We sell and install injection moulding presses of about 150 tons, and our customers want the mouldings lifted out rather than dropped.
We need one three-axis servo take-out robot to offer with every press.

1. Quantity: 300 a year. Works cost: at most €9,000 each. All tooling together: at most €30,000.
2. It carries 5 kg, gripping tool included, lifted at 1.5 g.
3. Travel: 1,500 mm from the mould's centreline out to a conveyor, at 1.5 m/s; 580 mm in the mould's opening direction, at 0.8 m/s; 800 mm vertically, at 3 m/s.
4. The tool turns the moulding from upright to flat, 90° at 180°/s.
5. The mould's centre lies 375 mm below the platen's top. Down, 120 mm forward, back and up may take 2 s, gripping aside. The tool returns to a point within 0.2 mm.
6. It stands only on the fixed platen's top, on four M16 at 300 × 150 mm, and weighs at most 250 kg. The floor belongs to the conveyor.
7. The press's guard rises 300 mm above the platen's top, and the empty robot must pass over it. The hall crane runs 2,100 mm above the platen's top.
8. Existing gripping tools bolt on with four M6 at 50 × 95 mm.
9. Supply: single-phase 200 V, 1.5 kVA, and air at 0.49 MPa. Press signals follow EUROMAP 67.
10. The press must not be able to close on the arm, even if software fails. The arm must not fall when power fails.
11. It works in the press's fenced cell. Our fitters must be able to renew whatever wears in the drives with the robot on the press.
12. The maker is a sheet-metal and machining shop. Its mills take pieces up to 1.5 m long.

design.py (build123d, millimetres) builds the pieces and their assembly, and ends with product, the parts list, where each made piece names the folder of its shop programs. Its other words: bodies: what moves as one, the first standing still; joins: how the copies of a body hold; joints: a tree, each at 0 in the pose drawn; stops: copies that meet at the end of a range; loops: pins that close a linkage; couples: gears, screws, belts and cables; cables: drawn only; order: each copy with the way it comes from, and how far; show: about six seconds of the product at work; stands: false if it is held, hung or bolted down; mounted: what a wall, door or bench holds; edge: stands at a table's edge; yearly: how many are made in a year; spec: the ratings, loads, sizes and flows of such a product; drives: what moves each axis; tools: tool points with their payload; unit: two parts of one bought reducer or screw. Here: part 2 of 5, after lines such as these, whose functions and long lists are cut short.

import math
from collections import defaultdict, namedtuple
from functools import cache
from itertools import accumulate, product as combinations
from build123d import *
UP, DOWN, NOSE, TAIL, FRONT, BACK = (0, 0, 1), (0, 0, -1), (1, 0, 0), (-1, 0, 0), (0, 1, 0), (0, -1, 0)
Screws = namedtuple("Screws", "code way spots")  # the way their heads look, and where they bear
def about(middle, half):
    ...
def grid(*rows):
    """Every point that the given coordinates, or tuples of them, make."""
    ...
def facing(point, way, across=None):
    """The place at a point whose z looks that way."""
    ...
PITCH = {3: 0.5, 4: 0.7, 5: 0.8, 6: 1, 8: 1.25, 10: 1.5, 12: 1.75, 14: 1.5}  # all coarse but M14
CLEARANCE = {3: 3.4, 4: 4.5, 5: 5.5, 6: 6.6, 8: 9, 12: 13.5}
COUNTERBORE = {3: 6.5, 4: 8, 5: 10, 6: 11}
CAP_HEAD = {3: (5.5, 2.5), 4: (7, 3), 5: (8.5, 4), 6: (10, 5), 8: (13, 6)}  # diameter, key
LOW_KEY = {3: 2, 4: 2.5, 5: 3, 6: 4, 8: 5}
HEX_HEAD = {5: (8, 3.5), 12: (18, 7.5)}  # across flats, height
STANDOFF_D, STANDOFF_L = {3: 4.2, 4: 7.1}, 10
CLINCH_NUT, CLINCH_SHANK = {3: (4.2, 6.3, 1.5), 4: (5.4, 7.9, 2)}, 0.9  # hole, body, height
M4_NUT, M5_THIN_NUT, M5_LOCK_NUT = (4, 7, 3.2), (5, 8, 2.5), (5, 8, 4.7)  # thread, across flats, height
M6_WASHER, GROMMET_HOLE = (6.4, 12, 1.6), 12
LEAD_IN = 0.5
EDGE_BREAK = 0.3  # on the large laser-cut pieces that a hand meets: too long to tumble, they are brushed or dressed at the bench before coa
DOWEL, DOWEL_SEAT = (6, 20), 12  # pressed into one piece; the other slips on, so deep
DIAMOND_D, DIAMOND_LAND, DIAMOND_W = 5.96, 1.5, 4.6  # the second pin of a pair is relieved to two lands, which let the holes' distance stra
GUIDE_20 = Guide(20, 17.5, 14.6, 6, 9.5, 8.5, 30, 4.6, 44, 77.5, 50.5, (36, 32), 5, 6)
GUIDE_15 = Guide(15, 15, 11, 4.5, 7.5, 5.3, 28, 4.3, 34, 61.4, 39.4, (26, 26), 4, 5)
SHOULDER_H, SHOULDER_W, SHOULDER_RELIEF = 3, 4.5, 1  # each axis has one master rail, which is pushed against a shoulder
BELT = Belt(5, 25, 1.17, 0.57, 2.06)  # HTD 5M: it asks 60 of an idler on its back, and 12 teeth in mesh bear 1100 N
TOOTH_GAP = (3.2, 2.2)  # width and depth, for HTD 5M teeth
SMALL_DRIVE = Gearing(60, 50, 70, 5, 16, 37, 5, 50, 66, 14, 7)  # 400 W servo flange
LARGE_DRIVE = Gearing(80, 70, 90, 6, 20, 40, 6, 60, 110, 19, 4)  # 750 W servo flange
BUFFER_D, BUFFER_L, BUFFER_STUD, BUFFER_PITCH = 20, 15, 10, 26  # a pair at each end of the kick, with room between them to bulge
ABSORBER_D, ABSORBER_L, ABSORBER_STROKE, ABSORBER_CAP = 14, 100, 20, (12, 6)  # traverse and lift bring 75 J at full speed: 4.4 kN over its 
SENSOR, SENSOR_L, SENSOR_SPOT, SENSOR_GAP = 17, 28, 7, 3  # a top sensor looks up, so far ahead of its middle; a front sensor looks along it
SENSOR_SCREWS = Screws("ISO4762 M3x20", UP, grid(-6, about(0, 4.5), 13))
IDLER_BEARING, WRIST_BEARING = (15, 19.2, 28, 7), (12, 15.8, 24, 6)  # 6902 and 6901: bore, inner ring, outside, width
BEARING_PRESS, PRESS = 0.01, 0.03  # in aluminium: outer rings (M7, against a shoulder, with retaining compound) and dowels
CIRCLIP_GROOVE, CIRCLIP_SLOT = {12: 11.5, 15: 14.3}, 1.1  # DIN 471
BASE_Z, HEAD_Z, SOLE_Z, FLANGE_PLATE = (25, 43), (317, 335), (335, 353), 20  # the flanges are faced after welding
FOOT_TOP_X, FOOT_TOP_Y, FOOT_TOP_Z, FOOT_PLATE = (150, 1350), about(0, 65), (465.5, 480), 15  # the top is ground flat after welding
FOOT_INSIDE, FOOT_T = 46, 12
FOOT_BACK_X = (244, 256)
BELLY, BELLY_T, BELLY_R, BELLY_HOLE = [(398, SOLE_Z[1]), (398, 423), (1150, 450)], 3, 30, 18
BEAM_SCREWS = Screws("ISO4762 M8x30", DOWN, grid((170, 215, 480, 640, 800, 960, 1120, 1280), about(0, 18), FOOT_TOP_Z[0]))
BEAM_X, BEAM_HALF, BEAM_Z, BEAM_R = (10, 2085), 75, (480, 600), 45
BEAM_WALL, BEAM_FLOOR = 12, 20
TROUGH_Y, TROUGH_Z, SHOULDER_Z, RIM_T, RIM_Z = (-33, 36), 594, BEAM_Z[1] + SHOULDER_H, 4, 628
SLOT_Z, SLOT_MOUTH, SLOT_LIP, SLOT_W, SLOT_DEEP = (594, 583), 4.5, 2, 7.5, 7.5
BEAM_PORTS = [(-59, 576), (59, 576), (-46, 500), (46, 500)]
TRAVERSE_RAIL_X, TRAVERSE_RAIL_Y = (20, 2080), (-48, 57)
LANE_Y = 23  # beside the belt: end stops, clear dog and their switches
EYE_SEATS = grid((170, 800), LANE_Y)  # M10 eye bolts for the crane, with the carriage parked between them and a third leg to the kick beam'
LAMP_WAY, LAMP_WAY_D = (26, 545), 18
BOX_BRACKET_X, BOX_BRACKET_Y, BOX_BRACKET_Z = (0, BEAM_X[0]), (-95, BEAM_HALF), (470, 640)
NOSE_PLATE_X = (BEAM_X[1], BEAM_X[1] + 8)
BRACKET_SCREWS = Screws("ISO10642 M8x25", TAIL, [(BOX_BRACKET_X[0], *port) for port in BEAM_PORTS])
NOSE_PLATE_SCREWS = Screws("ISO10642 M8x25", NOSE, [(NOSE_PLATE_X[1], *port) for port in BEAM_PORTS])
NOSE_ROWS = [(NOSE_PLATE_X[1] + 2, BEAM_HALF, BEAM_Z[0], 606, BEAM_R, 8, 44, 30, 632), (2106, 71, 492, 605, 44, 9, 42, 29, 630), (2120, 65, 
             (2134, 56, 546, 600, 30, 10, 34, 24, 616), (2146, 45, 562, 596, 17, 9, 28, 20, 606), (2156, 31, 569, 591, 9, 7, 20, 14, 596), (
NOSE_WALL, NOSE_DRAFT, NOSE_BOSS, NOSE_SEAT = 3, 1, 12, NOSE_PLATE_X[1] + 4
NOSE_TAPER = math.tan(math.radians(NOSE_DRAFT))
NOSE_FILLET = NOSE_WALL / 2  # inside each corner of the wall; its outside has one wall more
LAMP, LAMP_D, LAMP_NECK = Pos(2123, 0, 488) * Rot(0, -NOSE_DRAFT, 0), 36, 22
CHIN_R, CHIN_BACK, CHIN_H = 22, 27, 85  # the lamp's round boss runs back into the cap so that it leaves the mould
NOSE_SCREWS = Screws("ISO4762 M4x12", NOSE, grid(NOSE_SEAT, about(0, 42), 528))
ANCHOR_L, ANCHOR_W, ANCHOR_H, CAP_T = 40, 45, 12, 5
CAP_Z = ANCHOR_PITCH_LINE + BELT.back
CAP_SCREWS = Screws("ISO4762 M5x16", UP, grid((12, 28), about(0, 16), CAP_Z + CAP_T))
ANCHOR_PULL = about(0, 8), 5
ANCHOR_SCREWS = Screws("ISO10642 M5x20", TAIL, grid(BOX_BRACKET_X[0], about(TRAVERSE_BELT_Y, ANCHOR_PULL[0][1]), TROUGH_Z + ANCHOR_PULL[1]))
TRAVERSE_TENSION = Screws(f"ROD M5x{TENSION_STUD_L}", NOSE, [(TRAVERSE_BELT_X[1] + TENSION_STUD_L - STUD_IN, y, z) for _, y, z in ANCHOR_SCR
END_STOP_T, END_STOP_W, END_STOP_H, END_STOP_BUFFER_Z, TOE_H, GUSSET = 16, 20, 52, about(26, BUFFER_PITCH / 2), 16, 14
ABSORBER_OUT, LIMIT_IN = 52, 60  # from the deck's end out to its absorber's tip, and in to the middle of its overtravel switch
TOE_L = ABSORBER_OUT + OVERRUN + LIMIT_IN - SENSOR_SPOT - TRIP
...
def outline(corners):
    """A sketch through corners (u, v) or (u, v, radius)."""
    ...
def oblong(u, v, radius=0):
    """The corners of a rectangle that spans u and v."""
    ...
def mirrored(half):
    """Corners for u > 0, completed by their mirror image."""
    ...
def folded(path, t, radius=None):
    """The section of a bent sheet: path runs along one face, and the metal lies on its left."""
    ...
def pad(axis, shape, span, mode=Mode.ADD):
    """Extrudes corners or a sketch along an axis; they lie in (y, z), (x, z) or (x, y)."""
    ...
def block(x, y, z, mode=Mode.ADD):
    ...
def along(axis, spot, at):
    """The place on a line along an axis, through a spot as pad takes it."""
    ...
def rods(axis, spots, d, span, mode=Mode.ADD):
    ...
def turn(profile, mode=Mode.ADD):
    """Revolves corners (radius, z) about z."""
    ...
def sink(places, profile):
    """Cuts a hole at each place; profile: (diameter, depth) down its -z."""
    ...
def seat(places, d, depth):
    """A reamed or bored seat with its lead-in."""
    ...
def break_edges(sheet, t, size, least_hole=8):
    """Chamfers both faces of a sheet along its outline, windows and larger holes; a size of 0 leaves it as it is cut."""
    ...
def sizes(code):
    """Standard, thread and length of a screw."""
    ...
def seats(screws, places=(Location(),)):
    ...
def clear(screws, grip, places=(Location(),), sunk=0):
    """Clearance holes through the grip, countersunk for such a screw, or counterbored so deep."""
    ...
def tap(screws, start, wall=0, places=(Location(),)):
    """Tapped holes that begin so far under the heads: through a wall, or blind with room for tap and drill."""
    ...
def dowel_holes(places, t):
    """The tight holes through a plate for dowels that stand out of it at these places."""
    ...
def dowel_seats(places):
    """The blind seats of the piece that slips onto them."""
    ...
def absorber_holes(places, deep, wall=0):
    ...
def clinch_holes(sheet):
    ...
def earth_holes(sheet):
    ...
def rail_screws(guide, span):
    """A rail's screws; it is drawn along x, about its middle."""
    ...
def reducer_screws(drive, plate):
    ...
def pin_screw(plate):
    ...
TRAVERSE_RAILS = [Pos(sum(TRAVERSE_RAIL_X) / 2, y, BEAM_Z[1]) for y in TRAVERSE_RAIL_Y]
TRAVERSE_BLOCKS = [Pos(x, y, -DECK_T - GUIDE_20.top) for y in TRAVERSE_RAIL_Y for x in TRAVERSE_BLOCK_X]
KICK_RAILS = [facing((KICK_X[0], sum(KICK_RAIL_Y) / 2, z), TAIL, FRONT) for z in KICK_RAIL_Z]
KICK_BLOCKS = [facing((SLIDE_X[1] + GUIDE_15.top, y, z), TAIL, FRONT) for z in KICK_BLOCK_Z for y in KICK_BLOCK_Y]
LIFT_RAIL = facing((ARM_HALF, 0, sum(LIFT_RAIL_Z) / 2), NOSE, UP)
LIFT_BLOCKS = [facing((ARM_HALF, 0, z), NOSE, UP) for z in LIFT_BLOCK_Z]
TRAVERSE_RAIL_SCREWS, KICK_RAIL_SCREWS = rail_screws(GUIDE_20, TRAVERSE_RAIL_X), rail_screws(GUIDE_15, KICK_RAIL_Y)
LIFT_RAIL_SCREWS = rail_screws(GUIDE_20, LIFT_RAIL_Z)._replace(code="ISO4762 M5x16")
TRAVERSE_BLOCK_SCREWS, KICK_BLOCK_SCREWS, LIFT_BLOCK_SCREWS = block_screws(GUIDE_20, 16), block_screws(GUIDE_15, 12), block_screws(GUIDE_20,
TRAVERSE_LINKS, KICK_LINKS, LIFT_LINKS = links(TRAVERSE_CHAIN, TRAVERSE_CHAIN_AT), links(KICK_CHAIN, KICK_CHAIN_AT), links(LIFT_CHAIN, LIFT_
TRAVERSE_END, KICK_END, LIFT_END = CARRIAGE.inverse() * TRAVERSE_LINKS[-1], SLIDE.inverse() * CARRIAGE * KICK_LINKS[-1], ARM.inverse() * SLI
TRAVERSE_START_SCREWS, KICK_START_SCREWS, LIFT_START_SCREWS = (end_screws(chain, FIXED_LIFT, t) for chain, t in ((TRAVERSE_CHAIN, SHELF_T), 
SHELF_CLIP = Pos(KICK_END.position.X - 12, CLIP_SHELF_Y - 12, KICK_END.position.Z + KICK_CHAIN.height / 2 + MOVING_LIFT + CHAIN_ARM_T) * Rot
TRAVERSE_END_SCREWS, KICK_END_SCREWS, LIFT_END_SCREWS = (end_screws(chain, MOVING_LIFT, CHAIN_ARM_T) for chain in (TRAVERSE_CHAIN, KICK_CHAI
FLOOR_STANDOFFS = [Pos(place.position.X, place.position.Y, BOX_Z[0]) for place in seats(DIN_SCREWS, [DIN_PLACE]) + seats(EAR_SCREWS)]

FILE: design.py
def make_foot_back():
    with BuildPart() as back:
        block(FOOT_BACK_X, about(0, FOOT_INSIDE), (SOLE_Z[1], FOOT_TOP_Z[0]))
    return back.part


def make_foot_belly(edge_break=EDGE_BREAK):
    knee, tip = Vector(BELLY[1][0], 0, BELLY[1][1]), Vector(BELLY[2][0], 0, BELLY[2][1])
    slope = (tip - knee).normalized()
    with BuildPart() as belly:
        pad("y", folded(BELLY, BELLY_T, BELLY_R), about(0, FOOT_INSIDE))
        under = [knee + slope * ((x - knee.X) / slope.X) + Vector(0, y, 0) for x, y, _ in BEAM_SCREWS.spots if knee.X < x < tip.X]
        sink([facing(point, (slope.Z, 0, -slope.X)) for point in under], [(BELLY_HOLE, 0), (BELLY_HOLE, BELLY_T)])  # for the key
        break_edges(belly, BELLY_T, edge_break)
    return belly.part


def make_foot_top(edge_break=EDGE_BREAK):
    with BuildPart() as top:
        pad("z", oblong(FOOT_TOP_X, FOOT_TOP_Y, 5), FOOT_TOP_Z)
        clear(BEAM_SCREWS, FOOT_TOP_Z[1] - FOOT_TOP_Z[0])
        break_edges(top, FOOT_TOP_Z[1] - FOOT_TOP_Z[0], edge_break, least_hole=10)  # the beam and the screws' heads cover its holes
    return top.part


# ---------------------------------------------------------------- traverse beam

def make_traverse_beam():
    """One extrusion: rail seats, a trough for the belt, two slots for dogs and four screw ports.

    The back rail lies against its shoulder; the front one has room, and is lined up from it with the carriage.
    """
    back_seat, front_seat = (y + GUIDE_20.width / 2 + room for y, room in zip(TRAVERSE_RAIL_Y, (0, 1)))  # too long for the mill: underside, seats and shoulder are ground
    inside, floor, ceiling = BEAM_HALF - BEAM_WALL, BEAM_Z[0] + BEAM_FLOOR, TROUGH_Z - BEAM_WALL
    with BuildSketch() as section:
        add(outline([(-BEAM_HALF, BEAM_Z[0], BEAM_R), (BEAM_HALF, BEAM_Z[0], BEAM_R), (BEAM_HALF, SHOULDER_Z, 1), (front_seat, SHOULDER_Z), (front_seat, BEAM_Z[1]),
                     (TROUGH_Y[1], BEAM_Z[1]), (TROUGH_Y[1], TROUGH_Z), (TROUGH_Y[0], TROUGH_Z), (TROUGH_Y[0], SHOULDER_Z), (back_seat, SHOULDER_Z), (back_seat, BEAM_Z[1]),
                     (RIM_T - BEAM_HALF, BEAM_Z[1], 1), (RIM_T - BEAM_HALF, RIM_Z, 1.5), (-BEAM_HALF, RIM_Z, 1.5)]))
        add(outline(mirrored([(34, floor, 4), (38, floor + 14, 6), (56, floor + 17, 6), (inside, floor + 32, 10), (inside, 562, 4), (42, 566, 4), (40, ceiling, 3)])), mode=CUT)
        add(outline(oblong(about(back_seat, SHOULDER_RELIEF), about(BEAM_Z[1], SHOULDER_RELIEF))), mode=CUT)
        for z in SLOT_Z:
            add(outline(oblong((-BEAM_HALF, SLOT_LIP - BEAM_HALF), about(z, SLOT_MOUTH / 2))), mode=CUT)
            add(outline(oblong((SLOT_LIP - BEAM_HALF, SLOT_DEEP - BEAM_HALF), about(z, SLOT_W / 2))), mode=CUT)
        with Locations(*BEAM_PORTS):
            Circle((8 - PITCH[8]) / 2, mode=CUT)
    with BuildPart() as beam:
        pad("x", section.sketch, BEAM_X)
        tap(TRAVERSE_RAIL_SCREWS, GUIDE_20.height - GUIDE_20.sink, places=TRAVERSE_RAILS)
        tap(BEAM_SCREWS, FOOT_TOP_Z[1] - FOOT_TOP_Z[0], BEAM_FLOOR)
        tap(END_STOP_SCREWS, TOE_H, BEAM_WALL, TRAVERSE_STOPS)
        tap(CLEAR_DOG_SCREWS, CLEAR_DOG_T, BEAM_WALL)
        rods("z", EYE_SEATS, 10, (ceiling, TROUGH_Z), CUT)  # M10
        for screws in (TRAY_SCREWS, SHELF_SCREWS):
            tap(screws, SHELF_T, BEAM_WALL)
        for screws in (BRACKET_SCREWS, NOSE_PLATE_SCREWS):
            tap(screws, 8)
    return beam.part


def make_box_bracket():
    t = BOX_BRACKET_X[1] - BOX_BRACKET_X[0]
    with BuildPart() as bracket:
        pad("x", oblong(BOX_BRACKET_Y, BOX_BRACKET_Z, 8), BOX_BRACKET_X)
        clear(BRACKET_SCREWS, t)
        clear(ANCHOR_SCREWS, t)
        tap(BOX_SCREWS, BOX_T, t)
        rods("x", [LAMP_WAY], LAMP_WAY_D, BOX_BRACKET_X, CUT)
    return bracket.part


def nose_section(row, inset=0):
    _, half, bottom, shoulder, below, above, foot, crown, top = row
    flank = inset * math.tan(math.radians(30))
    return mirrored([(half - inset, bottom + inset, below - inset), (half - inset, shoulder - inset, above - inset),
                     (foot - flank, shoulder - inset, NOSE_FILLET + inset), (crown - flank, top - inset, NOSE_FILLET + NOSE_WALL - inset)])


def make_nose_plate():
    t = NOSE_PLATE_X[1] - NOSE_PLATE_X[0]
    with BuildPart() as plate:
        pad("x", nose_section(NOSE_ROWS[0], NOSE_WALL + 0.4), NOSE_PLATE_X)
        clear(NOSE_PLATE_SCREWS, t)
        rods("x", [spot[1:] for spot in TRAVERSE_TENSION.spots], CLEARANCE[5], NOSE_PLATE_X, CUT)
        tap(NOSE_SCREWS, NOSE_SEAT - NOSE_PLATE_X[1], t)
        rods("x", [LAMP_WAY], LAMP_WAY_D, NOSE_PLATE_X, CUT)
    return plate.part


def nose_body(inset):
    """A ridged beak with a chin under it, as a solid; all of it draws along x."""
    r, first = CHIN_R - inset, NOSE_ROWS[0]
    back = r + (CHIN_BACK + r) * NOSE_TAPER
    with BuildPart() as chin:
        extrude(Pos(0, 0, inset) * outline([(-CHIN_BACK, -back), (r, -r, r - 1), (r, r, r - 1), (-CHIN_BACK, back)]), amount=CHIN_H - inset)
        fillet(chin.edges().group_by(Axis.Z)[0].sort_by(Axis.X)[1:], NOSE_FILLET + NOSE_WALL - inset)
    with BuildPart() as body:
        loft([Plane.YZ.offset(row[0] - inset * (k / (len(NOSE_ROWS) - 1)) ** 2) * outline(nose_section(row, inset)) for k, row in enumerate(NOSE_ROWS)])
        loft([Plane.YZ.offset(x) * outline(nose_section(first, inset - (first[0] - x) * NOSE_TAPER)) for x in (NOSE_PLATE_X[0], first[0])])
        add(LAMP * chin.part)
        fillet(body.edges(Select.NEW), NOSE_FILLET + inset)
    return body.part


def nose_cones(d, start, mode):
    """A drafted boss or counterbore on each screw."""
    length = NOSE_ROWS[3][0] - start
    with Locations(*[along("x", spot[1:], start + length / 2) for spot in NOSE_SCREWS.spots]):
        Cone(d / 2, d / 2 + length * NOSE_TAPER, length, mode=mode)


def nose_room():
    with BuildPart() as room:
        add(nose_body(NOSE_WALL))
        nose_cones(NOSE_BOSS, NOSE_PLATE_X[1], CUT)
        fillet(room.edges(Select.NEW), NOSE_FILLET / 2)  # the bosses' roots
    return room.part


def make_nose_cap():
    """Covers the belt's tension nuts and carries the signal lamp."""
    with BuildPart() as cap:
        add(nose_body(0))
        add(nose_room(), mode=CUT)
        nose_cones(COUNTERBORE[4], NOSE_SEAT, CUT)
        clear(NOSE_SCREWS, NOSE_SEAT - NOSE_PLATE_X[1])
        sink([LAMP * Rot(180, 0, 0)], [(LAMP_NECK + 0.5, 0), (LAMP_NECK + 0.5, NOSE_WALL)])
    return cap.part


def make_belt_anchor():
    width, depth = TOOTH_GAP
    with BuildPart() as anchor:
        block((0, ANCHOR_L), about(0, ANCHOR_W / 2), (0, ANCHOR_H))
        with Locations((ANCHOR_L / 2, 0, ANCHOR_H)), GridLocations(BELT.pitch, 0, ANCHOR_L // BELT.pitch, 1):
            Box(width, ANCHOR_W, 2 * depth, mode=CUT)
        tap(CAP_SCREWS, CAP_Z + CAP_T - ANCHOR_H, ANCHOR_H)
        tap(Screws("ISO4762 M5x13", TAIL, grid(0, *ANCHOR_PULL)), 0)
    return anchor.part


def make_belt_cap():
    with BuildPart() as cap:
        pad("z", oblong((2, ANCHOR_L - 2), about(0, ANCHOR_W / 2), 3), (CAP_Z, CAP_Z + CAP_T))
        clear(CAP_SCREWS, CAP_T)
    return cap.part


def make_end_stop():
    with BuildPart() as stop:
        pad("y", [(-END_STOP_T, 0), (TOE_L, 0), (TOE_L, TOE_H), (GUSSET, TOE_H, 2), (0, TOE_H + GUSSET, 2), (0, END_STOP_H, 1), (-END_STOP_T, END_STOP_H, 1)],
            about(0, END_STOP_W / 2))
        clear(END_STOP_SCREWS, TOE_H)
        for place, wall in zip(END_STOP_BUFFERS, (0, END_STOP_T)):  # for the kick's buffers: blind towards the toe, through above it
            tap(Screws(f"ROD M6x{BUFFER_STUD}", UP, [(0, 0, 0)]), 0, wall, [place])
    return stop.part


def slots(screws, travel, offset=0):
    """Clearance slots along the first axis that the screws don't look along."""
    with BuildSketch() as sketch:
        for spot in screws.spots:
            u, v = (value for value, along_it in zip(spot, screws.way) if not along_it)
            with Locations((u + offset, v)):
                SlotCenterToCenter(travel, CLEARANCE[sizes(screws.code)[1]])
    return sketch.sketch


def make_zone_dog(edge_break=EDGE_BREAK):
    """Tells the controller that the arm is over the mould, where it may go down only once the mould is open."""
    with BuildPart() as dog:
        pad("z", oblong((0, DOG_X[1] - DOG_X[0]), (0, DOG_H), 3), (0, DOG_T))
        pad("z", slots(DOG_SCREWS, DOG_SET), (0, DOG_T), CUT)
        break_edges(dog, DOG_T, edge_break)
    return dog.part


def make_clear_dog():
    """Lies where the arm is outside the press: the press may close only while two switches see it, or the arm is up."""
    with BuildPart() as dog:
        pad("z", oblong(CLEAR_DOG_X, about(LANE_Y, CLEAR_DOG_W / 2), 2), (TROUGH_Z, TROUGH_Z + CLEAR_DOG_T))
        clear(CLEAR_DOG_SCREWS, CLEAR_DOG_T)
    return dog.part


def make_sensor_block():
    """Holds a clear switch down to its dog, which the overtravel switches pass too high to see."""
    with BuildPart() as packer:
        pad("z", oblong(about(0, SENSOR_L / 2), about(0, SENSOR / 2 + 1), 2), (-SENSOR_BLOCK_T, 0))
        rods("z", [spot[:2] for spot in SENSOR_SCREWS.spots], CLEARANCE[3], (-SENSOR_BLOCK_T, 0), CUT)
    return packer.part


def make_limit_flag():
    with BuildPart() as flag:
        pad("z", oblong((0, DOG_H), (0, DOG_H), 3), (0, DOG_T))
        pad("z", slots(FLAG_SCREWS, FLAG_SET), (0, DOG_T), CUT)
    return flag.part


def shelf_section():
    return folded([(-BEAM_HALF - SHELF_T, SHELF_TOP), (-BEAM_HALF - SHELF_T, SHELF_Z), (SHELF_EDGE, SHELF_Z)], SHELF_T)


def make_cable_tray(edge_break=EDGE_BREAK):
    floor = (SHELF_EDGE, -BEAM_HALF - 4 * SHELF_T)
    with BuildPart() as tray:
        pad("x", shelf_section(), (TRAY_WALL[0][0], TRAY_WALL[-1][0]))
        pad("y", TRAY_WALL, FAR, KEEP)
        block(TRAY_X, floor, (SHELF_Z - SHELF_T, SHELF_Z))
        clear(TRAY_SCREWS, SHELF_T)
        break_edges(tray, SHELF_T, edge_break)
    return tray.part


def make_chain_shelf(edge_break=EDGE_BREAK):
    floor = (SHELF_EDGE, -BEAM_HALF - 4 * SHELF_T)
    with BuildPart() as shelf:
        pad("x", shelf_section(), (SHELF_X[0], BEAM_X[1]))
        pad("y", SHELF_WALL, FAR, KEEP)
        pad("y", folded([SHELF_LIP, (SHELF_X[1], SHELF_Z), (BEAM_X[1], SHELF_Z)], SHELF_T), floor)
        clear(SHELF_SCREWS, SHELF_T)
        clear(TRAVERSE_START_SCREWS, SHELF_T, TRAVERSE_LINKS[:1])
        break_edges(shelf, SHELF_T, edge_break)
    return shelf.part


# ---------------------------------------------------------------- control box

def standoff_holes(screws, grip, places=(Location(),), t=BOX_T):
    d = STANDOFF_D[sizes(screws.code)[1]]
    sink(seats(screws, places), [(d, grip + STANDOFF_L - t), (d, grip + STANDOFF_L)])


def make_box_chassis(edge_break=EDGE_BREAK):
    with BuildPart() as chassis:
        pad("y", folded([(BOX_X[0], BOX_Z[0]), (BOX_X[1], BOX_Z[0]), (BOX_X[1], BOX_SEAM - 0.5)], BOX_T), BOX_Y)
        clear(BOX_SCREWS, BOX_T)
        clear(HOOD_LOW, BOX_T)
        standoff_holes(PANEL_LOW, BOX_T)
        rods("z", [tuple(place.position)[:2] for place in FLOOR_STANDOFFS], STANDOFF_D[4], (BOX_Z[0], BOX_FLOOR), CUT)
        rods("x", [LAMP_WAY], GROMMET_HOLE, (-BOX_T, 0), CUT)
        pad("x", oblong(about(ENTRY_PLACE.position.Y, 23), about(ENTRY_PLACE.position.Z, 17), 6), (-BOX_T, 0), CUT)
        for place, d in ((CONDUIT_PLACE, CONDUIT_D), (SOCKET_PLACE, SOCKET_D + 0.5)):
            sink([place], [(d, 0), (d, BOX_T)])
        clinch_holes("Box chassis")
        earth_holes("Box chassis")
        break_edges(chassis, BOX_T, edge_break)
    return chassis.part


def make_box_lid(edge_break=EDGE_BREAK):
    with BuildPart() as lid:
        pad("y", folded([(BOX_X[1], BOX_SEAM + 0.5), (BOX_X[1], BOX_Z[1]), (BOX_X[0], BOX_Z[1])], BOX_T), BOX_Y)
        clear(HOOD_HIGH, BOX_T)
        standoff_holes(PANEL_HIGH, BOX_T)
        earth_holes("Box lid")
        rods("z", [FAN_AT], FAN_BORE, (BOX_Z[1] - BOX_T, BOX_Z[1]), CUT)
        clear(FAN_SCREWS, COWL_WALL + BOX_T)
        break_edges(lid, BOX_T, edge_break)
    return lid.part


def make_box_hood(edge_break=EDGE_BREAK):
    front, height = BOX_X[1] - BOX_T, (BOX_FLOOR + 0.3, BOX_Z[1] - BOX_T - 0.3)
    (width, length), pitch, count, middle = VENTS
    with BuildSketch() as vents:
        with Locations(middle), GridLocations(*pitch, *count):
            SlotOverall(length, width, rotation=90)
    with BuildPart() as hood:
        pad("z", folded([(front, BOX_Y[1] - BOX_RETURN), (front, BOX_Y[1]), (BOX_X[0], BOX_Y[1]), (BOX_X[0], BOX_Y[0]), (front, BOX_Y[0]), (front, BOX_Y[0] + BOX_RETURN)], BOX_T), height)
        for z in height:
            block(about(front, 7), FAR, about(z, 3), CUT)  # clear of the bends of chassis and lid
        pad("x", vents.sketch, (BOX_X[0], BOX_X[0] + BOX_T), CUT)
        clinch_holes("Box hood")
        earth_holes("Box hood")
        break_edges(hood, BOX_T, edge_break)
    return hood.part


def make_gear_panel():
    with BuildPart() as panel:
        pad("x", PANEL, PANEL_X)
        for screws in (PANEL_LOW, PANEL_HIGH):
            clear(screws, BOX_T)
        clinch_holes("Gear panel")
        clear(SUPPLY_SCREWS, BOX_T, [SUPPLY_PLACE])
        standoff_holes(CONTROLLER_SCREWS, BOARD_T, [CONTROLLER_PLACE])
        rods("x", [LAMP_WAY], GROMMET_HOLE, PANEL_X, CUT)
    return panel.part


def board(size, screws):
    with BuildPart() as laminate:
        pad("z", oblong(about(0, size[0] / 2), about(0, size[1] / 2)), (0, BOARD_T))
        rods("z", [spot[:2] for spot in screws.spots], 3.2, (0, BOARD_T), CUT)
    return laminate.part


def make_controller_board():
    return board(CONTROLLER, CONTROLLER_SCREWS)


def make_junction_board():
    return board(JUNCTION, JUNCTION_SCREWS)

# ---------------------------------------------------------------- idlers

def make_idler_pin():
    journal, step, end = IDLER_BEARING[0] / 2 - 0.005, IDLER_BEARING[1] / 2 - 0.1, COLLAR_L + IDLER_W
    spigot, groove = SPIGOT_D / 2 - 0.015, CIRCLIP_GROOVE[IDLER_BEARING[0]] / 2
    with BuildPart() as pin:
        turn([(0, -SPIGOT_L), (spigot - LEAD_IN, -SPIGOT_L), (spigot, LEAD_IN - SPIGOT_L), (spigot, 0), (COLLAR_D / 2, 0), (COLLAR_D / 2, COLLAR_T), (step, COLLAR_T), (step, COLLAR_L),
              (journal, COLLAR_L), (journal, end), (groove, end), (groove, end + CIRCLIP_SLOT), (journal, end + CIRCLIP_SLOT), (journal, end + 2.5), (journal - LEAD_IN, end + 3), (0, end + 3)])
        tap(pin_screw(KICK_WEB), KICK_WEB + PIN_WASHER[2] - SPIGOT_L)
    return pin.part


def wheel_bore():
    """Two bearing seats with a shoulder between them, from the top down."""
    d, width = IDLER_BEARING[2] - BEARING_PRESS, IDLER_BEARING[3]
    half = [(d / 2 + LEAD_IN, IDLER_W / 2), (d / 2, IDLER_W / 2 - LEAD_IN), (d / 2, IDLER_W / 2 - width), (d / 2 - 2, IDLER_W / 2 - width)]
    return half + [(r, -z) for r, z in reversed(half)]


def make_idler():
    half = [(IDLER_D / 2 - 1, -IDLER_W / 2), (IDLER_D / 2, 1 - IDLER_W / 2)]
    with BuildPart() as idler:
        turn(wheel_bore() + half + [(r, -z) for r, z in reversed(half)])
    return idler.part


def drive_holes(drive, place, t, idlers=()):
    """The reducer's pilot and screws, and the seats of the idler pins."""
    seat([place * Rot(180, 0, 0)], drive.pilot, t)
    clear(reducer_screws(drive, t), t, [place])
    if idlers:
        seat(idlers, SPIGOT_D, t)


# ---------------------------------------------------------------- traverse carriage and kick beam

def make_carriage_deck(edge_break=EDGE_BREAK):
    with BuildPart() as deck:
        pad("z", [(DECK_X[0], DECK_Y[0], 6), (DECK_X[1], DECK_Y[0], 6), (DECK_X[1], WING[1], 4), (WING[0], WING[1], 6), (WING[0], DECK_Y[1], 10), (DECK_X[0], DECK_Y[1], 6)], (-DECK_T, 0))
        pad("z", [(OMEGA_X + x, *rest) for x, *rest in mirrored(DECK_WINDOW)], (-DECK_T, 0), CUT)
        grip = TRAVERSE_BLOCK_SCREWS.spots[0][2] - GUIDE_20.top
        clear(TRAVERSE_BLOCK_SCREWS, grip, TRAVERSE_BLOCKS, sunk=DECK_T - grip)
        clear(ROOT_SCREWS, DECK_T)
        rods("z", LEAD_WAYS, LEAD_WAY_D, (-DECK_T, 0), CUT)
        break_edges(deck, DECK_T, edge_break)
        pad("z", oblong(KICK_RELIEF_X, KICK_RELIEF_Y, KICK_RELIEF_R), (-KICK_RELIEF, 0), CUT)
        dowel_holes(ROOT_DOWELS + TRAVERSE_PLATE_DOWELS, DECK_T)
        absorber_holes(DECK_ENDS, ABSORBER_L - ABSORBER_OUT)
        tap(TRAVERSE_PLATE_SCREWS, TRAVERSE_PLATE["seat"], DECK_T)
        tap(END_STOP_SCREWS, TOE_H, places=[KICK_STOP])
        tap(VALVE_PANEL_SCREWS, VALVE_T)
        tap(SENSOR_SCREWS, SENSOR_SCREWS.spots[0][2], places=[ZONE_SENSOR, *LIMIT_SENSORS])
        tap(CLEAR_SENSOR_SCREWS, SENSOR_SCREWS.spots[0][2] + SENSOR_BLOCK_T, places=CLEAR_SENSORS)
    return deck.part


def make_traverse_drive_plate():
    tongue, bottom, shoulder, height, head, top = TRAVERSE_PLATE.values()
    half = [(tongue, bottom, 4), (tongue, 0, 3), (shoulder, 0), (shoulder, height, 2), (tongue, height, 6), (head, top, 6)]
    with BuildPart() as plate:
        pad("y", [(OMEGA_X + x, *rest) for x, *rest in mirrored(half)], TRAVERSE_PLATE_Y)
        drive_holes(SMALL_DRIVE, TRAVERSE_DRIVE, DRIVE_PLATE_T, TRAVERSE_IDLERS)
        clear(TRAVERSE_PLATE_SCREWS, height)
        dowel_seats(TRAVERSE_PLATE_DOWELS)
    return plate.part


def make_kick_beam():
    """An extrusion: two solid chords for the rails and bolts, a hollow between them, and a web above for the belt drive."""
    lip, shoulder = KICK_X[0] - SHOULDER_H, KICK_RAIL_Z[1] + GUIDE_15.width / 2
    with BuildSketch() as section:
        add(outline([(KICK_X[0], 0, 1), (KICK_X[1], 0, 1), (KICK_X[1], KICK_TOP, 2), (-KICK_WEB, KICK_TOP, 2), (-KICK_WEB, KICK_BOX_Z, 3), (lip, KICK_BOX_Z, 2),
                     (lip, shoulder), (KICK_X[0], shoulder)]))
        add(outline(oblong(*KICK_VOID, 3)), mode=CUT)
        with Locations(*KICK_PORTS):
            Circle((6 - PITCH[6]) / 2, mode=CUT)
    web, wall = (-KICK_WEB, 0), KICK_VOID[0][0] - KICK_X[0]
    with BuildPart() as beam:
        pad("y", section.sketch, KICK_Y)
        rods("x", KICK_HOLES, KICK_HOLE_D, web, CUT)
        pad("x", oblong(*HUB_SLOT, HUB_WAY / 2 - 1), web, CUT)
        rods("x", KICK_LEAD_WAYS, KICK_LEAD_WAY_D, (KICK_X[0], KICK_VOID[0][0]), CUT)
        dowel_seats([KICK_DOWEL])
        seat([RETURN_PIN], SPIGOT_D, KICK_WEB)
        tap(KICK_RAIL_SCREWS, GUIDE_15.height - GUIDE_15.sink, places=KICK_RAILS)
        tap(SENSOR_SCREWS, SENSOR_SCREWS.spots[0][2], wall, KICK_SENSORS)
        clear(KICK_BOLTS, KICK_X[1] - KICK_X[0])
        tap(ROOT_END_SCREWS, ROOT_T)
        tap(MOTOR_PLATE_SCREWS, KICK_WEB + M6_WASHER[2], KICK_WEB)
        tap(END_CAP_SCREWS, END_CAP_T)
        tap(LEDGE_SCREWS, LEDGE_T)
    return beam.part


def make_root_bracket():
    """Stands the kick beam on the deck; its ear takes the belt's tension stud."""
    with BuildPart() as bracket:
        pad("x", [(KICK_Y[0], 0), (ROOT_END, 0), (ROOT_END, ROOT_H, 4), (ROOT_EAR[0], ROOT_H, 6), (*ROOT_EAR, 4), (KICK_Y[0], ROOT_EAR[1], 4)], (0, ROOT_T))
        pad("x", oblong(*ROOT_WINDOW, 6), (0, ROOT_T), CUT)
        tap(ROOT_SCREWS, DECK_T)
        dowel_seats(ROOT_DOWELS)
        dowel_holes([KICK_DOWEL], ROOT_T)
        tap(KICK_BOLTS, KICK_X[1] - KICK_X[0], ROOT_T)
        tap(STAY_SCREWS, LEDGE_X - ROOT_T, ROOT_T)
        clear(ROOT_END_SCREWS, ROOT_T)
        rods("y", [KICK_TENSION.spots[0][::2]], CLEARANCE[5], (KICK_Y[0], ROOT_EAR[0]), CUT)
    return bracket.part


def make_kick_motor_plate():
    tighter, slacker = TENSION_TRAVEL
    with BuildPart() as plate:
        pad("x", oblong(MOTOR_PLATE_Y, MOTOR_PLATE_Z, 4), (0, KICK_WEB))
        pad("x", slots(MOTOR_PLATE_SCREWS, slacker - tighter, -(tighter + slacker) / 2), (0, KICK_WEB), CUT)
        pad("x", oblong(about(KICK_PULLEY_Y, MOTOR_SEAT / 2), about(KICK_PULLEY_Z, MOTOR_SEAT / 2), 6), (MOTOR_SEAT_T, KICK_WEB), CUT)
        drive_holes(SMALL_DRIVE, KICK_DRIVE, MOTOR_SEAT_T)
        tap(KICK_TENSION, MOTOR_PLATE_Y[0] - KICK_TENSION.spots[0][1])
    return plate.part


def make_kick_end_cap():
    (left, right), (bottom, top), span = END_CAP_X, END_CAP_Z, (KICK_Y[1], KICK_Y[1] + END_CAP_T)
    with BuildPart() as cap:
        pad("y", [(left + 14, bottom), (right, bottom, 3), (right, top, 3), (left + 14, top), (left, top - 14), (left, bottom + 14)], span)
        clear(END_CAP_SCREWS, END_CAP_T)
        sink(KICK_END_BUFFERS, [(6, 0), (6, END_CAP_T)])  # M6
    return cap.part


def make_chain_ledge(edge_break=EDGE_BREAK):
    lip_end = LEDGE_LIP[-1][0]
    with BuildPart() as ledge:
        pad("y", folded([(KICK_X[0], -LEDGE_T), (LEDGE_X, -LEDGE_T), (LEDGE_X, LEDGE_LIP[0][1])], LEDGE_T), (KICK_Y[0], lip_end))
        pad("x", [*LEDGE_LIP, (lip_end, -LEDGE_T), (KICK_Y[0], -LEDGE_T)], FAR, KEEP)
        pad("z", [(KICK_X[0], lip_end), (LEDGE_X - 4 * LEDGE_T, lip_end), (LEDGE_TIP, KICK_Y[1] - 1, 4), (KICK_X[0], KICK_Y[1] - 1)], (-LEDGE_T, 0))
        pad("z", oblong((DECK_X[0], DECK_X[1] + 1), (DECK_Y[0], WING[1] + 1), 3), FAR, CUT)
        pad("z", oblong(*LEDGE_NOTCH, 3), FAR, CUT)
        clear(LEDGE_SCREWS, LEDGE_T)
        clear(STAY_SCREWS, LEDGE_T)
        clear(KICK_START_SCREWS, LEDGE_T, KICK_LINKS[:1])
        break_edges(ledge, LEDGE_T, edge_break)
    return ledge.part


def make_stay():
    r, bore = STAY_D / 2, CLEARANCE[5] / 2
    with BuildPart() as stay:
        turn([(bore, 0), (r - LEAD_IN, 0), (r, LEAD_IN), (r, STAY_L - LEAD_IN), (r - LEAD_IN, STAY_L), (bore, STAY_L)])
    return stay.part


def make_drive_spacer():
    """Its spigots locate the lift's drive plate on the slide; a screw and washer at each end draw its shoulders tight."""
    (d, length), shoulder = SPACER_SPIGOT, SPACER_L / 2
    spigot, end, grip = d / 2 - 0.015, shoulder + length, DRIVE_PLATE_T + SPACER_WASHER[2] - length
    half = [(SPACER_D / 2, shoulder), (spigot, shoulder), (spigot, end - LEAD_IN), (spigot - LEAD_IN, end), (0, end)]
    with BuildPart() as spacer:
        turn(half + [(r, -z) for r, z in reversed(half)])
        for way in (UP, DOWN):
            tap(Screws(SPACER_SCREWS[0].code, way, [(0, 0, way[2] * (end + grip))]), grip)
    return spacer.part


# ---------------------------------------------------------------- cover

def cover_body(inset):
    """The cover's shape as a solid, from its rim to its face; it runs on below the trimmed bottom edge."""
    depth = COVER_Y[1] - COVER_Y[0] - inset
    with BuildSketch() as rim:
        add(outline(COVER))
        if inset:
            offset(amount=-inset)
    with BuildPart() as body:
        extrude(Plane.XZ.offset(-COVER_Y[1]) * rim.sketch, amount=depth, taper=COVER_DRAFT)
        fillet(body.faces().sort_by(Axis.Y)[0].edges(), COVER_EDGE - inset)
    return body.part


def make_carriage_cover():
    with BuildPart() as cover:
        add(cover_body(0))
        add(cover_body(COVER_WALL), mode=CUT)
        block(FAR, FAR, (FAR[0], COVER_BOTTOM), CUT)
        for x, z in COVER_NOTCHES:
            pad("y", oblong(x, z, COVER_NOTCH_R), FAR, CUT)
        pad("x", oblong(*COVER_WINDOW, COVER_WINDOW_R), (30, 80), CUT)
        sink([TAB], [(CLEARANCE[4], -COVER_WALL - 1), (CLEARANCE[4], 1)])
    return cover.part


def make_cover_post():
    with BuildPart() as post:
        turn([(0, 0), (POST_D / 2 - LEAD_IN, 0), (POST_D / 2, -LEAD_IN), (POST_D / 2, -POST_L), (0, -POST_L)])
        tap(Screws(COVER_SCREWS.code, UP, [(0, 0, VALVE_T)]), VALVE_T)
    return post.part


def make_valve_panel(edge_break=EDGE_BREAK):
    (floor_x, edge), (window_x, window_top) = VALVE_FLOOR, MOTOR_WINDOW
    with BuildSketch() as face:
        add(outline(COVER))
        offset(amount=-5)
        add(outline(oblong(FAR, (FAR[0], 14))), mode=CUT)
        add(outline(oblong(floor_x, (0, 14))))
    root, tip = (tuple((TAB * Pos(u, 0, 0)).position)[:2] for u in ((VALVE_PANEL_Y[1] - TAB.position.Y) / math.cos(math.radians(COVER_DRAFT)), -TAB_L / 3))
    neck = root[0] - 3 * VALVE_T
    with BuildPart() as panel:
        pad("x", folded([(edge, 0), (VALVE_PANEL_Y[1], 0), (VALVE_PANEL_Y[1], 400)], VALVE_T), (-400, 100))
        pad("y", face.sketch, FAR, KEEP)
        block((neck, FAR[1]), FAR, (TAB_Z[0] - TAB_RELIEF, TAB_Z[1] + TAB_RELIEF), CUT)
        pad("z", folded([tip, root, (neck, VALVE_PANEL_Y[1])], VALVE_T), TAB_Z)
        block(window_x, (VALVE_PANEL_Y[0] - 8, 0), (0, window_top), CUT)
        break_edges(panel, VALVE_T, edge_break)
        pad("y", oblong(*CABLE_WINDOW, 8), VALVE_PANEL_Y, CUT)
        rods("z", [SENSOR_WAY], GROMMET_HOLE, (0, VALVE_T), CUT)
        rods("y", [PANEL_HOLE], PANEL_HOLE_D, VALVE_PANEL_Y, CUT)
        clear(VALVE_PANEL_SCREWS, VALVE_T)
        clear(COVER_SCREWS, VALVE_T)
        clinch_holes("Valve panel")
        standoff_holes(JUNCTION_SCREWS, BOARD_T, [JUNCTION_PLACE], VALVE_T)
    return panel.part


def make_traverse_chain_arm():
    pin = TRAVERSE_END.position
    z = pin.Z + TRAVERSE_CHAIN.height / 2 + MOVING_LIFT
    with BuildPart() as arm:
        pad("x", folded([(pin.Y - TRAVERSE_CHAIN.width / 2 + 8, z), (VALVE_PANEL_Y[0], z), (VALVE_PANEL_Y[0], z + 32)], CHAIN_ARM_T), (pin.X - TRAVERSE_CHAIN.pitch, pin.X))
        clear(TRAVERSE_ARM_SCREWS, CHAIN_ARM_T)
        clear(TRAVERSE_END_SCREWS, CHAIN_ARM_T, [TRAVERSE_END])
    return arm.part


# ---------------------------------------------------------------- kick slide

def make_slide_plate(edge_break=EDGE_BREAK):
    (wing, wing_z), (notch, notch_z), t = SLIDE_WING, SLIDE_NOTCH, SLIDE_X[1] - SLIDE_X[0]
    with BuildPart() as plate:
        pad("x", [(-SLIDE_HALF, SLIDE_Z[0], 4), (SLIDE_HALF, SLIDE_Z[0], 4), (SLIDE_HALF, wing_z, 6), (wing, wing_z, 4), (wing, -notch_z, 2), (notch, -notch_z, 6), (notch, notch_z, 6),
                  (wing, notch_z, 2), (wing, SLIDE_Z[1], 4), (SLIDE_BACK, SLIDE_Z[1], 4), (SLIDE_BACK, wing_z, 10), (-SLIDE_HALF, wing_z - 40, 10)], SLIDE_X)
        for screws, guide, places in ((KICK_BLOCK_SCREWS, GUIDE_15, KICK_BLOCKS), (LIFT_BLOCK_SCREWS, GUIDE_20, LIFT_BLOCKS)):
            grip = screws.spots[0][2] - guide.top
            clear(screws, grip, places, sunk=t - grip)
        clear(CLAMP_SCREWS, t - 5.5, sunk=5.5)
        break_edges(plate, t, edge_break)
        seat([facing((SLIDE_X[0], *spot), TAIL) for spot in SPACER_AT], SPACER_SPIGOT[0], t)
        dowel_holes(BLOCK_DOWELS + [stop * STOP_DOWEL for stop in LIFT_STOPS], t)
        tap(STOP_SCREWS, STOP_X[1] - STOP_X[0] - STOP_SUNK, t, LIFT_STOPS)
        tap(SENSOR_SCREWS, SENSOR_SCREWS.spots[0][2], t, LIFT_SENSORS)
        tap(KICK_ARM_SCREWS, CHAIN_ARM_T, t)
        tap(KICK_DOG, 0, t)
    return plate.part


def make_lift_drive_plate():
    (back, front), (bottom, top), (step_y, step_z) = LIFT_PLATE_Y, LIFT_PLATE_Z, LIFT_PLATE_STEP
    with BuildPart() as plate:
        pad("x", [(back, step_z, 4), (step_y, step_z, 6), (step_y, bottom, 4), (front, bottom, 4), (front, top, 4), (back, top, 4)], LIFT_PLATE_X)
        drive_holes(LARGE_DRIVE, LIFT_DRIVE, DRIVE_PLATE_T, LIFT_IDLERS)
        seat([facing((LIFT_PLATE_X[1], *spot), NOSE) for spot in SPACER_AT], SPACER_SPIGOT[0], DRIVE_PLATE_T)
        tap(LIFT_ARM_SCREWS, CHAIN_ARM_T, DRIVE_PLATE_T)
        tap(GUARD_SCREWS, GUARD_T)
        tap(CLIP_SCREWS[1], CLIP_T + GUARD_T, places=[GUARD_CLIP])
    return plate.part


def make_lift_stop():
    """The arm's shock absorber lands on it; a dowel and two screws take the blow."""
    with BuildPart() as stop:
        block(STOP_X, STOP_Y, about(0, STOP_H / 2))
        clear(STOP_SCREWS, STOP_X[1] - STOP_X[0] - STOP_SUNK, sunk=STOP_SUNK)
        dowel_seats([STOP_DOWEL])
        rods("x", [STOP_KEY_WAY], COUNTERBORE[4], STOP_X, CUT)
    return stop.part


def make_kick_belt_clamp():
    """Its cap is screwed down on the heel, and keeps the belt's teeth in the gaps."""
    width, depth = TOOTH_GAP
    with BuildPart() as clamp:
        block(CLAMP_X, about(0, CLAMP_HALF), (CLAMP_TOP - CLAMP_H, CLAMP_TOP))
        block((CLAMP_X[0], CLAMP_HEEL), about(0, CLAMP_HALF), (CLAMP_TOP, CLAMP_CAP_Z))
        with Locations((sum(CLAMP_X) / 2, 0, CLAMP_TOP)), GridLocations(0, BELT.pitch, 1, 2 * CLAMP_HALF // BELT.pitch):
            Box(CLAMP_X[1] - CLAMP_X[0], width, 2 * depth, mode=CUT)
        tap(CLAMP_SCREWS, SLIDE_X[1] - CLAMP_SCREWS.spots[0][0])
        tap(CLAMP_CAP_SCREWS, CAP_T, CLAMP_CAP_Z - CLAMP_TOP + CLAMP_H)
    return clamp.part


def make_kick_belt_cap():
    with BuildPart() as cap:
        pad("z", oblong((CLAMP_X[0] + 1, CLAMP_X[1]), about(0, CLAMP_HALF), 3), (CLAMP_CAP_Z, CLAMP_CAP_Z + CAP_T))
        clear(CLAMP_CAP_SCREWS, CAP_T)
    return cap.part


def make_pulley_guard():
    outside = LIFT_PLATE_Y[1] + GUARD_T
    with BuildPart() as guard:
        pad("z", folded([(GUARD_EDGE[-1][0], outside), (GUARD_X, outside), (GUARD_X, LIFT_PITCH + 12)], GUARD_T), GUARD_Z)
        pad("y", [(GUARD_X, GUARD_Z[0]), *GUARD_EDGE, (GUARD_X, GUARD_Z[1])], FAR, KEEP)
        clear(GUARD_SCREWS, GUARD_T)
        clear(CLIP_SCREWS[1], CLIP_T + GUARD_T, [GUARD_CLIP])
    return guard.part


def make_kick_chain_arm():
    pin = KICK_END.position
    z = pin.Z + KICK_CHAIN.height / 2 + MOVING_LIFT
    with BuildPart() as arm:
        pad("y", folded([(SLIDE_X[1], z + 32), (SLIDE_X[1], z), (pin.X + KICK_CHAIN.width / 2, z)], CHAIN_ARM_T), (pin.Y - KICK_CHAIN.pitch - 8, CLIP_SHELF_Y))
        tap(CLIP_SCREWS[0], CLIP_T, CHAIN_ARM_T, [SHELF_CLIP])
        clear(KICK_ARM_SCREWS, CHAIN_ARM_T)
        clear(KICK_END_SCREWS, CHAIN_ARM_T, [KICK_END])
    return arm.part


def make_lift_chain_arm(edge_break=EDGE_BREAK):
    """Holds the chain's fixed end, and backs the run that stands on it."""
    pin = LIFT_CHAIN_AT.position
    y, (left, right) = pin.Y + LIFT_CHAIN.height / 2 + FIXED_LIFT, about(pin.X, LIFT_CHAIN.width / 2)
    with BuildPart() as arm:
        pad("z", folded([(left, y), (LIFT_PLATE_X[0], y), (LIFT_PLATE_X[0], LIFT_PLATE_Y[1] - 2)], CHAIN_ARM_T), (LIFT_PLATE_Z[0] + 4, pin.Z))
        pad("y", [(left, pin.Z), (right, pin.Z), (right, CHAIN_GUIDE_Z, 6), (left, CHAIN_GUIDE_Z, 6)], (y, y + CHAIN_ARM_T))
        break_edges(arm, CHAIN_ARM_T, edge_break)
        clear(LIFT_ARM_SCREWS, CHAIN_ARM_T)
        clear(LIFT_START_SCREWS, CHAIN_ARM_T, LIFT_LINKS[:1])
    return arm.part

# ---------------------------------------------------------------- arm and wrist

def make_arm_tube():
    """An extrusion with a thick wall under the rail and a screw port in each corner."""
    wall = ARM_HALF + ARM_VOID[0][0]
    with BuildSketch() as section:
        RectangleRounded(2 * ARM_HALF, 2 * ARM_HALF, 2)
        add(outline(oblong((ARM_HALF, ARM_HALF + SHOULDER_H), (GUIDE_20.width / 2, GUIDE_20.width / 2 + SHOULDER_W))))
        add(outline(oblong(*ARM_VOID)), mode=CUT)
        with Locations(*ARM_PORTS):
            Circle(ARM_BOSS)
            Circle((6 - PITCH[6]) / 2, mode=CUT)
    with BuildPart() as tube:
        pad("z", section.sketch, (0, ARM_L))
        tap(LIFT_RAIL_SCREWS, GUIDE_20.height - GUIDE_20.sink, ARM_HALF - ARM_VOID[0][1], [LIFT_RAIL])
        tap(ARM_CAP_SCREWS, ARM_CAP_T)
        tap(WRIST_SCREWS, WRIST_BRIDGE)
        tap(ARM_PLATE_SCREWS, CHAIN_ARM_T, wall)
        tap(FLAG_SCREWS, DOG_T, 7, LIFT_FLAGS)
        rods("x", [TUBE_HOLE], TUBE_HOLE_D, (-ARM_HALF, 0), CUT)
        for axis, span in (("x", (0, ARM_HALF)), ("y", (-ARM_HALF, 0))):
            rods(axis, [ARM_HOLE], ARM_HOLE_D, span, CUT)
        pad("y", oblong(*HATCH_WINDOW, 8), (-ARM_HALF, 0), CUT)
        tap(HATCH_SCREWS, HATCH_T, wall)
        sink([TOOL_SOCKET], [(TOOL_SOCKET_D + 0.5, 0), (TOOL_SOCKET_D + 0.5, wall)])
        tap(TOOL_SOCKET_SCREWS, TOOL_SOCKET_SCREWS.spots[0][2], wall, [TOOL_SOCKET])
        seat([facing((-ARM_HALF, CRANK[0], TRUNNION_Z), TAIL)], CYLINDER_PIN[0] - PRESS, 2 * ARM_HALF)
    return tube.part


def make_arm_cap():
    """Closes the arm, holds the belt's upper anchor and carries the shock absorber that ends the downward stroke."""
    x, y = ABSORBER_AT
    lug = [(x - 24, -ARM_HALF, 3), (x - 7, y - 12, 6), (x + 12, y - 12, 10), (x + 12, y + 10, 10), (ARM_HALF + SHOULDER_H, 0, 10), (ARM_HALF + SHOULDER_H, WRIST_Y[1], 4)]
    with BuildPart() as cap:
        pad("z", [(-ARM_HALF, -ARM_HALF, 2), *lug, (-ARM_HALF, WRIST_Y[1], 4)], (ARM_L, ARM_L + ARM_CAP_T))
        clear(ARM_CAP_SCREWS, ARM_CAP_T)
        clear(LIFT_ANCHOR_SCREWS, ARM_CAP_T)
        absorber_holes(ARM_ENDS[:1], ARM_CAP_T, ARM_CAP_T)
    return cap.part


def make_arm_hatch(edge_break=EDGE_BREAK):
    with BuildPart() as hatch:
        pad("y", oblong(*HATCH, 5), (-ARM_HALF - HATCH_T, -ARM_HALF))
        break_edges(hatch, HATCH_T, edge_break)
        clear(HATCH_SCREWS, HATCH_T)
    return hatch.part


def make_arm_chain_plate():
    bottom, top = ARM_PLATE_Z
    with BuildPart() as plate:
        pad("z", folded([(ARM_PLATE_X, -ARM_HALF), (-ARM_HALF, -ARM_HALF), (-ARM_HALF, 0)], CHAIN_ARM_T), ARM_PLATE_Z)
        pad("y", [(ARM_PLATE_X, bottom, 4), (0, bottom), (0, top), (-ARM_HALF - 8, top), (ARM_PLATE_X, top - 22, 4)], FAR, KEEP)
        clear(ARM_PLATE_SCREWS, CHAIN_ARM_T)
        clear(LIFT_END_SCREWS, CHAIN_ARM_T, [LIFT_END])
    return plate.part


def make_wrist_body():
    reach = PIVOT[0] - WRIST_Y[0]
    bottom = PIVOT[1] - reach
    with BuildPart() as body:
        pad("x", [(WRIST_Y[0], 0), (WRIST_Y[0], bottom, reach), (PIVOT[0] + 9, bottom, 10), (PIVOT[0] + 17, CHEEK_BACK_Z, 10), (WRIST_Y[1], CHEEK_BACK_Z, 6), (WRIST_Y[1], 0)], about(0, WRIST_HALF))
        pad("y", oblong(about(0, FORK), (2 * bottom, -WRIST_BRIDGE), 0), FAR, CUT)
        rods("x", [PIVOT], WRIST_BEARING[2] - 4, FAR, CUT)
        seat([facing((side * WRIST_HALF, *PIVOT), (side, 0, 0)) for side in (1, -1)], WRIST_BEARING[2] - BEARING_PRESS, SEAT_DEEP)
        rods("z", [ROD_WAY], ROD_HOLE, (-WRIST_BRIDGE, 0), CUT)
        rods("z", TOOL_PORTS + [spot[:2] for spot in STOP_BOLTS.spots], 5, (-WRIST_BRIDGE, 0), CUT)  # M5
        clear(WRIST_SCREWS, WRIST_BRIDGE)
        rods("z", [spot[:2] for spot in LIFT_TENSION.spots], CLEARANCE[5], (-WRIST_BRIDGE, 0), CUT)
        absorber_holes(ARM_ENDS[1:], ABSORBER_IN_WRIST)
    return body.part


def make_wrist_flap():
    (top, bottom), back = FLAP_Z, CRANK[0] + 9
    with BuildPart() as flap:
        pad("x", [(FLAP_Y, top, 1), (FLAP_Y, bottom, 1), (back, bottom, 8), (back, CRANK[1] + 7, 8), (PIVOT[0] - 6, top, 2)], about(0, FLAP_HALF))
        block(about(0, FLAP_SLOT[0] / 2), (back - FLAP_SLOT[1], back), FAR, CUT)
        seat([facing((FLAP_HALF, *PIVOT), NOSE)], WRIST_BEARING[0], 2 * FLAP_HALF)
        seat([facing((FLAP_HALF, *CRANK), NOSE)], CYLINDER_PIN[0] - PRESS, 2 * FLAP_HALF)
        rods("y", [(0, PIVOT[1])], 5, (FLAP_Y, PIVOT[0]), CUT)  # M5
        tap(TOOL_SCREWS, TOOL_T)
    return flap.part


def make_wrist_pin():
    r, groove, at = WRIST_BEARING[0] / 2 - 0.005, CIRCLIP_GROOVE[WRIST_BEARING[0]] / 2, WRIST_HALF - SEAT_DEEP + WRIST_BEARING[3]
    half = [(r, at), (groove, at), (groove, at + CIRCLIP_SLOT), (r, at + CIRCLIP_SLOT), (r, WRIST_PIN_HALF - LEAD_IN), (r - LEAD_IN, WRIST_PIN_HALF), (0, WRIST_PIN_HALF)]
    with BuildPart() as pin:
        turn(half + [(radius, -z) for radius, z in reversed(half)])
        with Locations((0, 0, WRIST_PIN_HALF)):
            Cone(0, CENTRE_DEEP * math.tan(math.radians(30)), CENTRE_DEEP, align=(Align.CENTER, Align.CENTER, Align.MAX), mode=CUT)
    return pin.part


def make_tool_plate():
    with BuildPart() as plate:
        pad("y", oblong(about(0, TOOL_W / 2), TOOL_Z, 3), (FLAP_Y - TOOL_T, FLAP_Y))
        clear(TOOL_SCREWS, TOOL_T)
        tap(TOOL_HOLES, 0, TOOL_T)
    return plate.part


# ---------------------------------------------------------------- bought: fasteners and bearings

def hexagon(flats):
    with BuildSketch() as sketch:
        RegularPolygon(flats / 2, 6, major_radius=False)
    return sketch.sketch


@cache
def make_screw(code):
    standard, d, length = sizes(code)
    r, tip = d / 2, min(0.12 * d, 0.6)
    shank = [(0, -length), (r - tip, -length), (r, tip - length)]
    with BuildPart() as screw:
        if standard == "ISO4762":
            head, key = CAP_HEAD[d]
            turn(shank + [(r, 0), (head / 2, 0), (head / 2, 0.9 * d), (head / 2 - 0.1 * d, d), (0, d)])
            pad("z", hexagon(key), (d / 2, d), CUT)
        elif standard == "ISO7380":
            head, height = (1.9 if d < 6 else 1.75) * d, 0.55 * d
            turn(shank + [(r, 0), (head / 2, 0), (head / 2, 0.15 * height), (0.4 * head, 0.62 * height), (0.24 * head, height), (0, height)])
            pad("z", hexagon(LOW_KEY[d]), (0.2 * height, height), CUT)
        elif standard == "ISO10642":
            turn(shank + [(r, -0.62 * d), (1.12 * d, 0), (0, 0)])
            pad("z", hexagon(LOW_KEY[d]), (-0.4 * d, 0), CUT)
        elif standard == "ROD":
            turn(shank + [(r, 0), (0, 0)])
        elif standard == "ISO4026":
            turn(shank + [(r, 0), (0, 0)])
            pad("z", hexagon(d / 2), (-0.45 * d, 0), CUT)
        else:
            flats, height = HEX_HEAD[d]
            turn(shank + [(r, 0), (0, 0)])
            pad("z", hexagon(flats), (0, height))
    return screw.part


@cache
def make_ring(bore, d, length):
    """A washer, a standoff or one ring of a bearing."""
    with BuildPart() as ring:
        turn(oblong((bore / 2, d / 2), (0, length)))
    return ring.part


def make_inner_ring(bearing):
    return make_ring(bearing[0], bearing[1], bearing[3])


@cache
def make_outer_ring(bearing):
    _, inner, d, width = bearing
    r, seal = inner / 2 + 0.05, d / 2 - 1.5
    with BuildPart() as ring:
        turn([(r, 0.3), (seal, 0.3), (seal, 0), (d / 2, 0), (d / 2, width), (seal, width), (seal, width - 0.3), (r, width - 0.3)])
    return ring.part


@cache
def make_circlip(d):
    groove = CIRCLIP_GROOVE[d] / 2
    with BuildPart() as clip:
        rods("z", [(0, 0.3)], 2 * groove + 3, (0, 1))
        rods("z", grid(about(0, 3.2), -groove - 0.9), 3.6, (0, 1))
        rods("z", grid(about(0, 3.2), -groove - 1), 1.5, (0, 1), CUT)
        rods("z", [(0, 0)], 2 * groove, (0, 1), CUT)
        block(about(0, 1.5), (-d, 0), (0, 1), CUT)
    return clip.part


@cache
def make_dowel(d, length):
    with BuildPart() as dowel:
        turn([(0, 0), (d / 2 - 0.3, 0), (d / 2, 1), (d / 2, length - 1), (d / 2 - 0.3, length), (0, length)])
    return dowel.part


@cache
def make_diamond_pin():
    """A round shank that is pressed in, and a head that is relieved along x and bears on its two lands."""
    d, length = DOWEL
    r, land = DIAMOND_D / 2, DIAMOND_LAND / 2
    corner = math.sqrt(r ** 2 - land ** 2)
    with BuildPart() as pin:
        turn([(0, 0), (d / 2 - 0.3, 0), (d / 2, 1), (d / 2, length / 2), (r, length / 2), (r, length - 1), (r - LEAD_IN, length), (0, length)])
        for side in (1, -1):
            pad("z", [(side * x, y) for x, y in ((land, -corner), (d, -corner), (d, corner), (land, corner), (DIAMOND_W / 2, 0))], (length / 2, length), CUT)
    return pin.part


@cache
def make_pull_dowel():
    """Its tapped end, at z = 0, takes a puller."""
    with BuildPart() as dowel:
        add(make_dowel(*CYLINDER_PIN))
        rods("z", [(0, 0)], 5 - PITCH[5], (0, 8), CUT)
    return dowel.part


@cache
def make_nut(size):
    d, flats, height = size
    with BuildPart() as nut:
        pad("z", hexagon(flats), (0, height))
        if size is M5_LOCK_NUT:
            turn([(0, height), (3.75, height), (3.2, height + 1.5), (0, height + 1.5)])
        rods("z", [(0, 0)], d, FAR, CUT)
    return nut.part


@cache
def make_clinch_nut(d):
    hole, body, height = CLINCH_NUT[d]
    with BuildPart() as nut:
        turn([(d / 2, -CLINCH_SHANK), (hole / 2, -CLINCH_SHANK), (hole / 2, 0), (body / 2, 0), (body / 2, height), (d / 2, height)])
    return nut.part


@cache
def make_earth_stud():
    d, length = EARTH_STUD
    with BuildPart() as stud:
        turn([(0, 0), (d / 2, 0), (d / 2, length - 0.5), (d / 2 - 0.5, length), (0, length)])
    return stud.part


@cache
def make_buffer():
    with BuildPart() as buffer:
        turn([(0, -BUFFER_STUD), (3, -BUFFER_STUD), (3, 0), (BUFFER_D / 2, 0), (BUFFER_D / 2, BUFFER_L, 3), (0, BUFFER_L)])
    return buffer.part


@cache
def make_shock_absorber():
    """From its tail at z = 0; body and rod in one."""
    (cap, cap_l), r = ABSORBER_CAP, ABSORBER_D / 2
    body = ABSORBER_L - ABSORBER_STROKE - cap_l
    with BuildPart() as absorber:
        turn([(0, 0), (r - 1, 0), (r, 1), (r, body), (2, body), (2, ABSORBER_L - cap_l), (cap / 2, ABSORBER_L - cap_l), (cap / 2, ABSORBER_L, 1), (0, ABSORBER_L)])
        for side in ((-r, 1 - r), (r - 1, r)):
            block(side, about(0, r), (body - 8, body), CUT)  # for the spanner
    return absorber.part


@cache
def make_cable_clip():
    (width, height), half = CLIP_SLOT, CLIP_SLOT[0] / 2 + CLIP_T
    with BuildPart() as clip:
        pad("y", [(-half, 0), (CLIP_SCREW_X + 6, 0), (CLIP_SCREW_X + 6, CLIP_T), (half, CLIP_T), (half, height + CLIP_T, 3), (-half, height + CLIP_T, 3)], about(0, 6))
        pad("y", oblong(about(0, width / 2), (-height, height), 1), FAR, CUT)
        clear(CLIP_SCREWS[0], CLIP_T)
    return clip.part


# ---------------------------------------------------------------- bought: guides, belts and chains

def rail_section(guide, play=0):
    w, n, h = guide.width / 2 + play, guide.waist / 2 + play, guide.height
    return mirrored([(w, 0), (w, 0.45 * h), (n, 0.58 * h), (n, 0.68 * h), (w, 0.8 * h), (w, 0.95 * h + play), (w - 0.05 * h, h + play)])


@cache
def make_rail(guide, span):
    with BuildPart() as rail:
        pad("x", rail_section(guide), about(0, (span[1] - span[0]) / 2))
        sink(seats(rail_screws(guide, span)), [(guide.sink_d, -guide.sink), (guide.sink_d, 0), (guide.hole, 0), (guide.hole, guide.height)])
    return rail.part
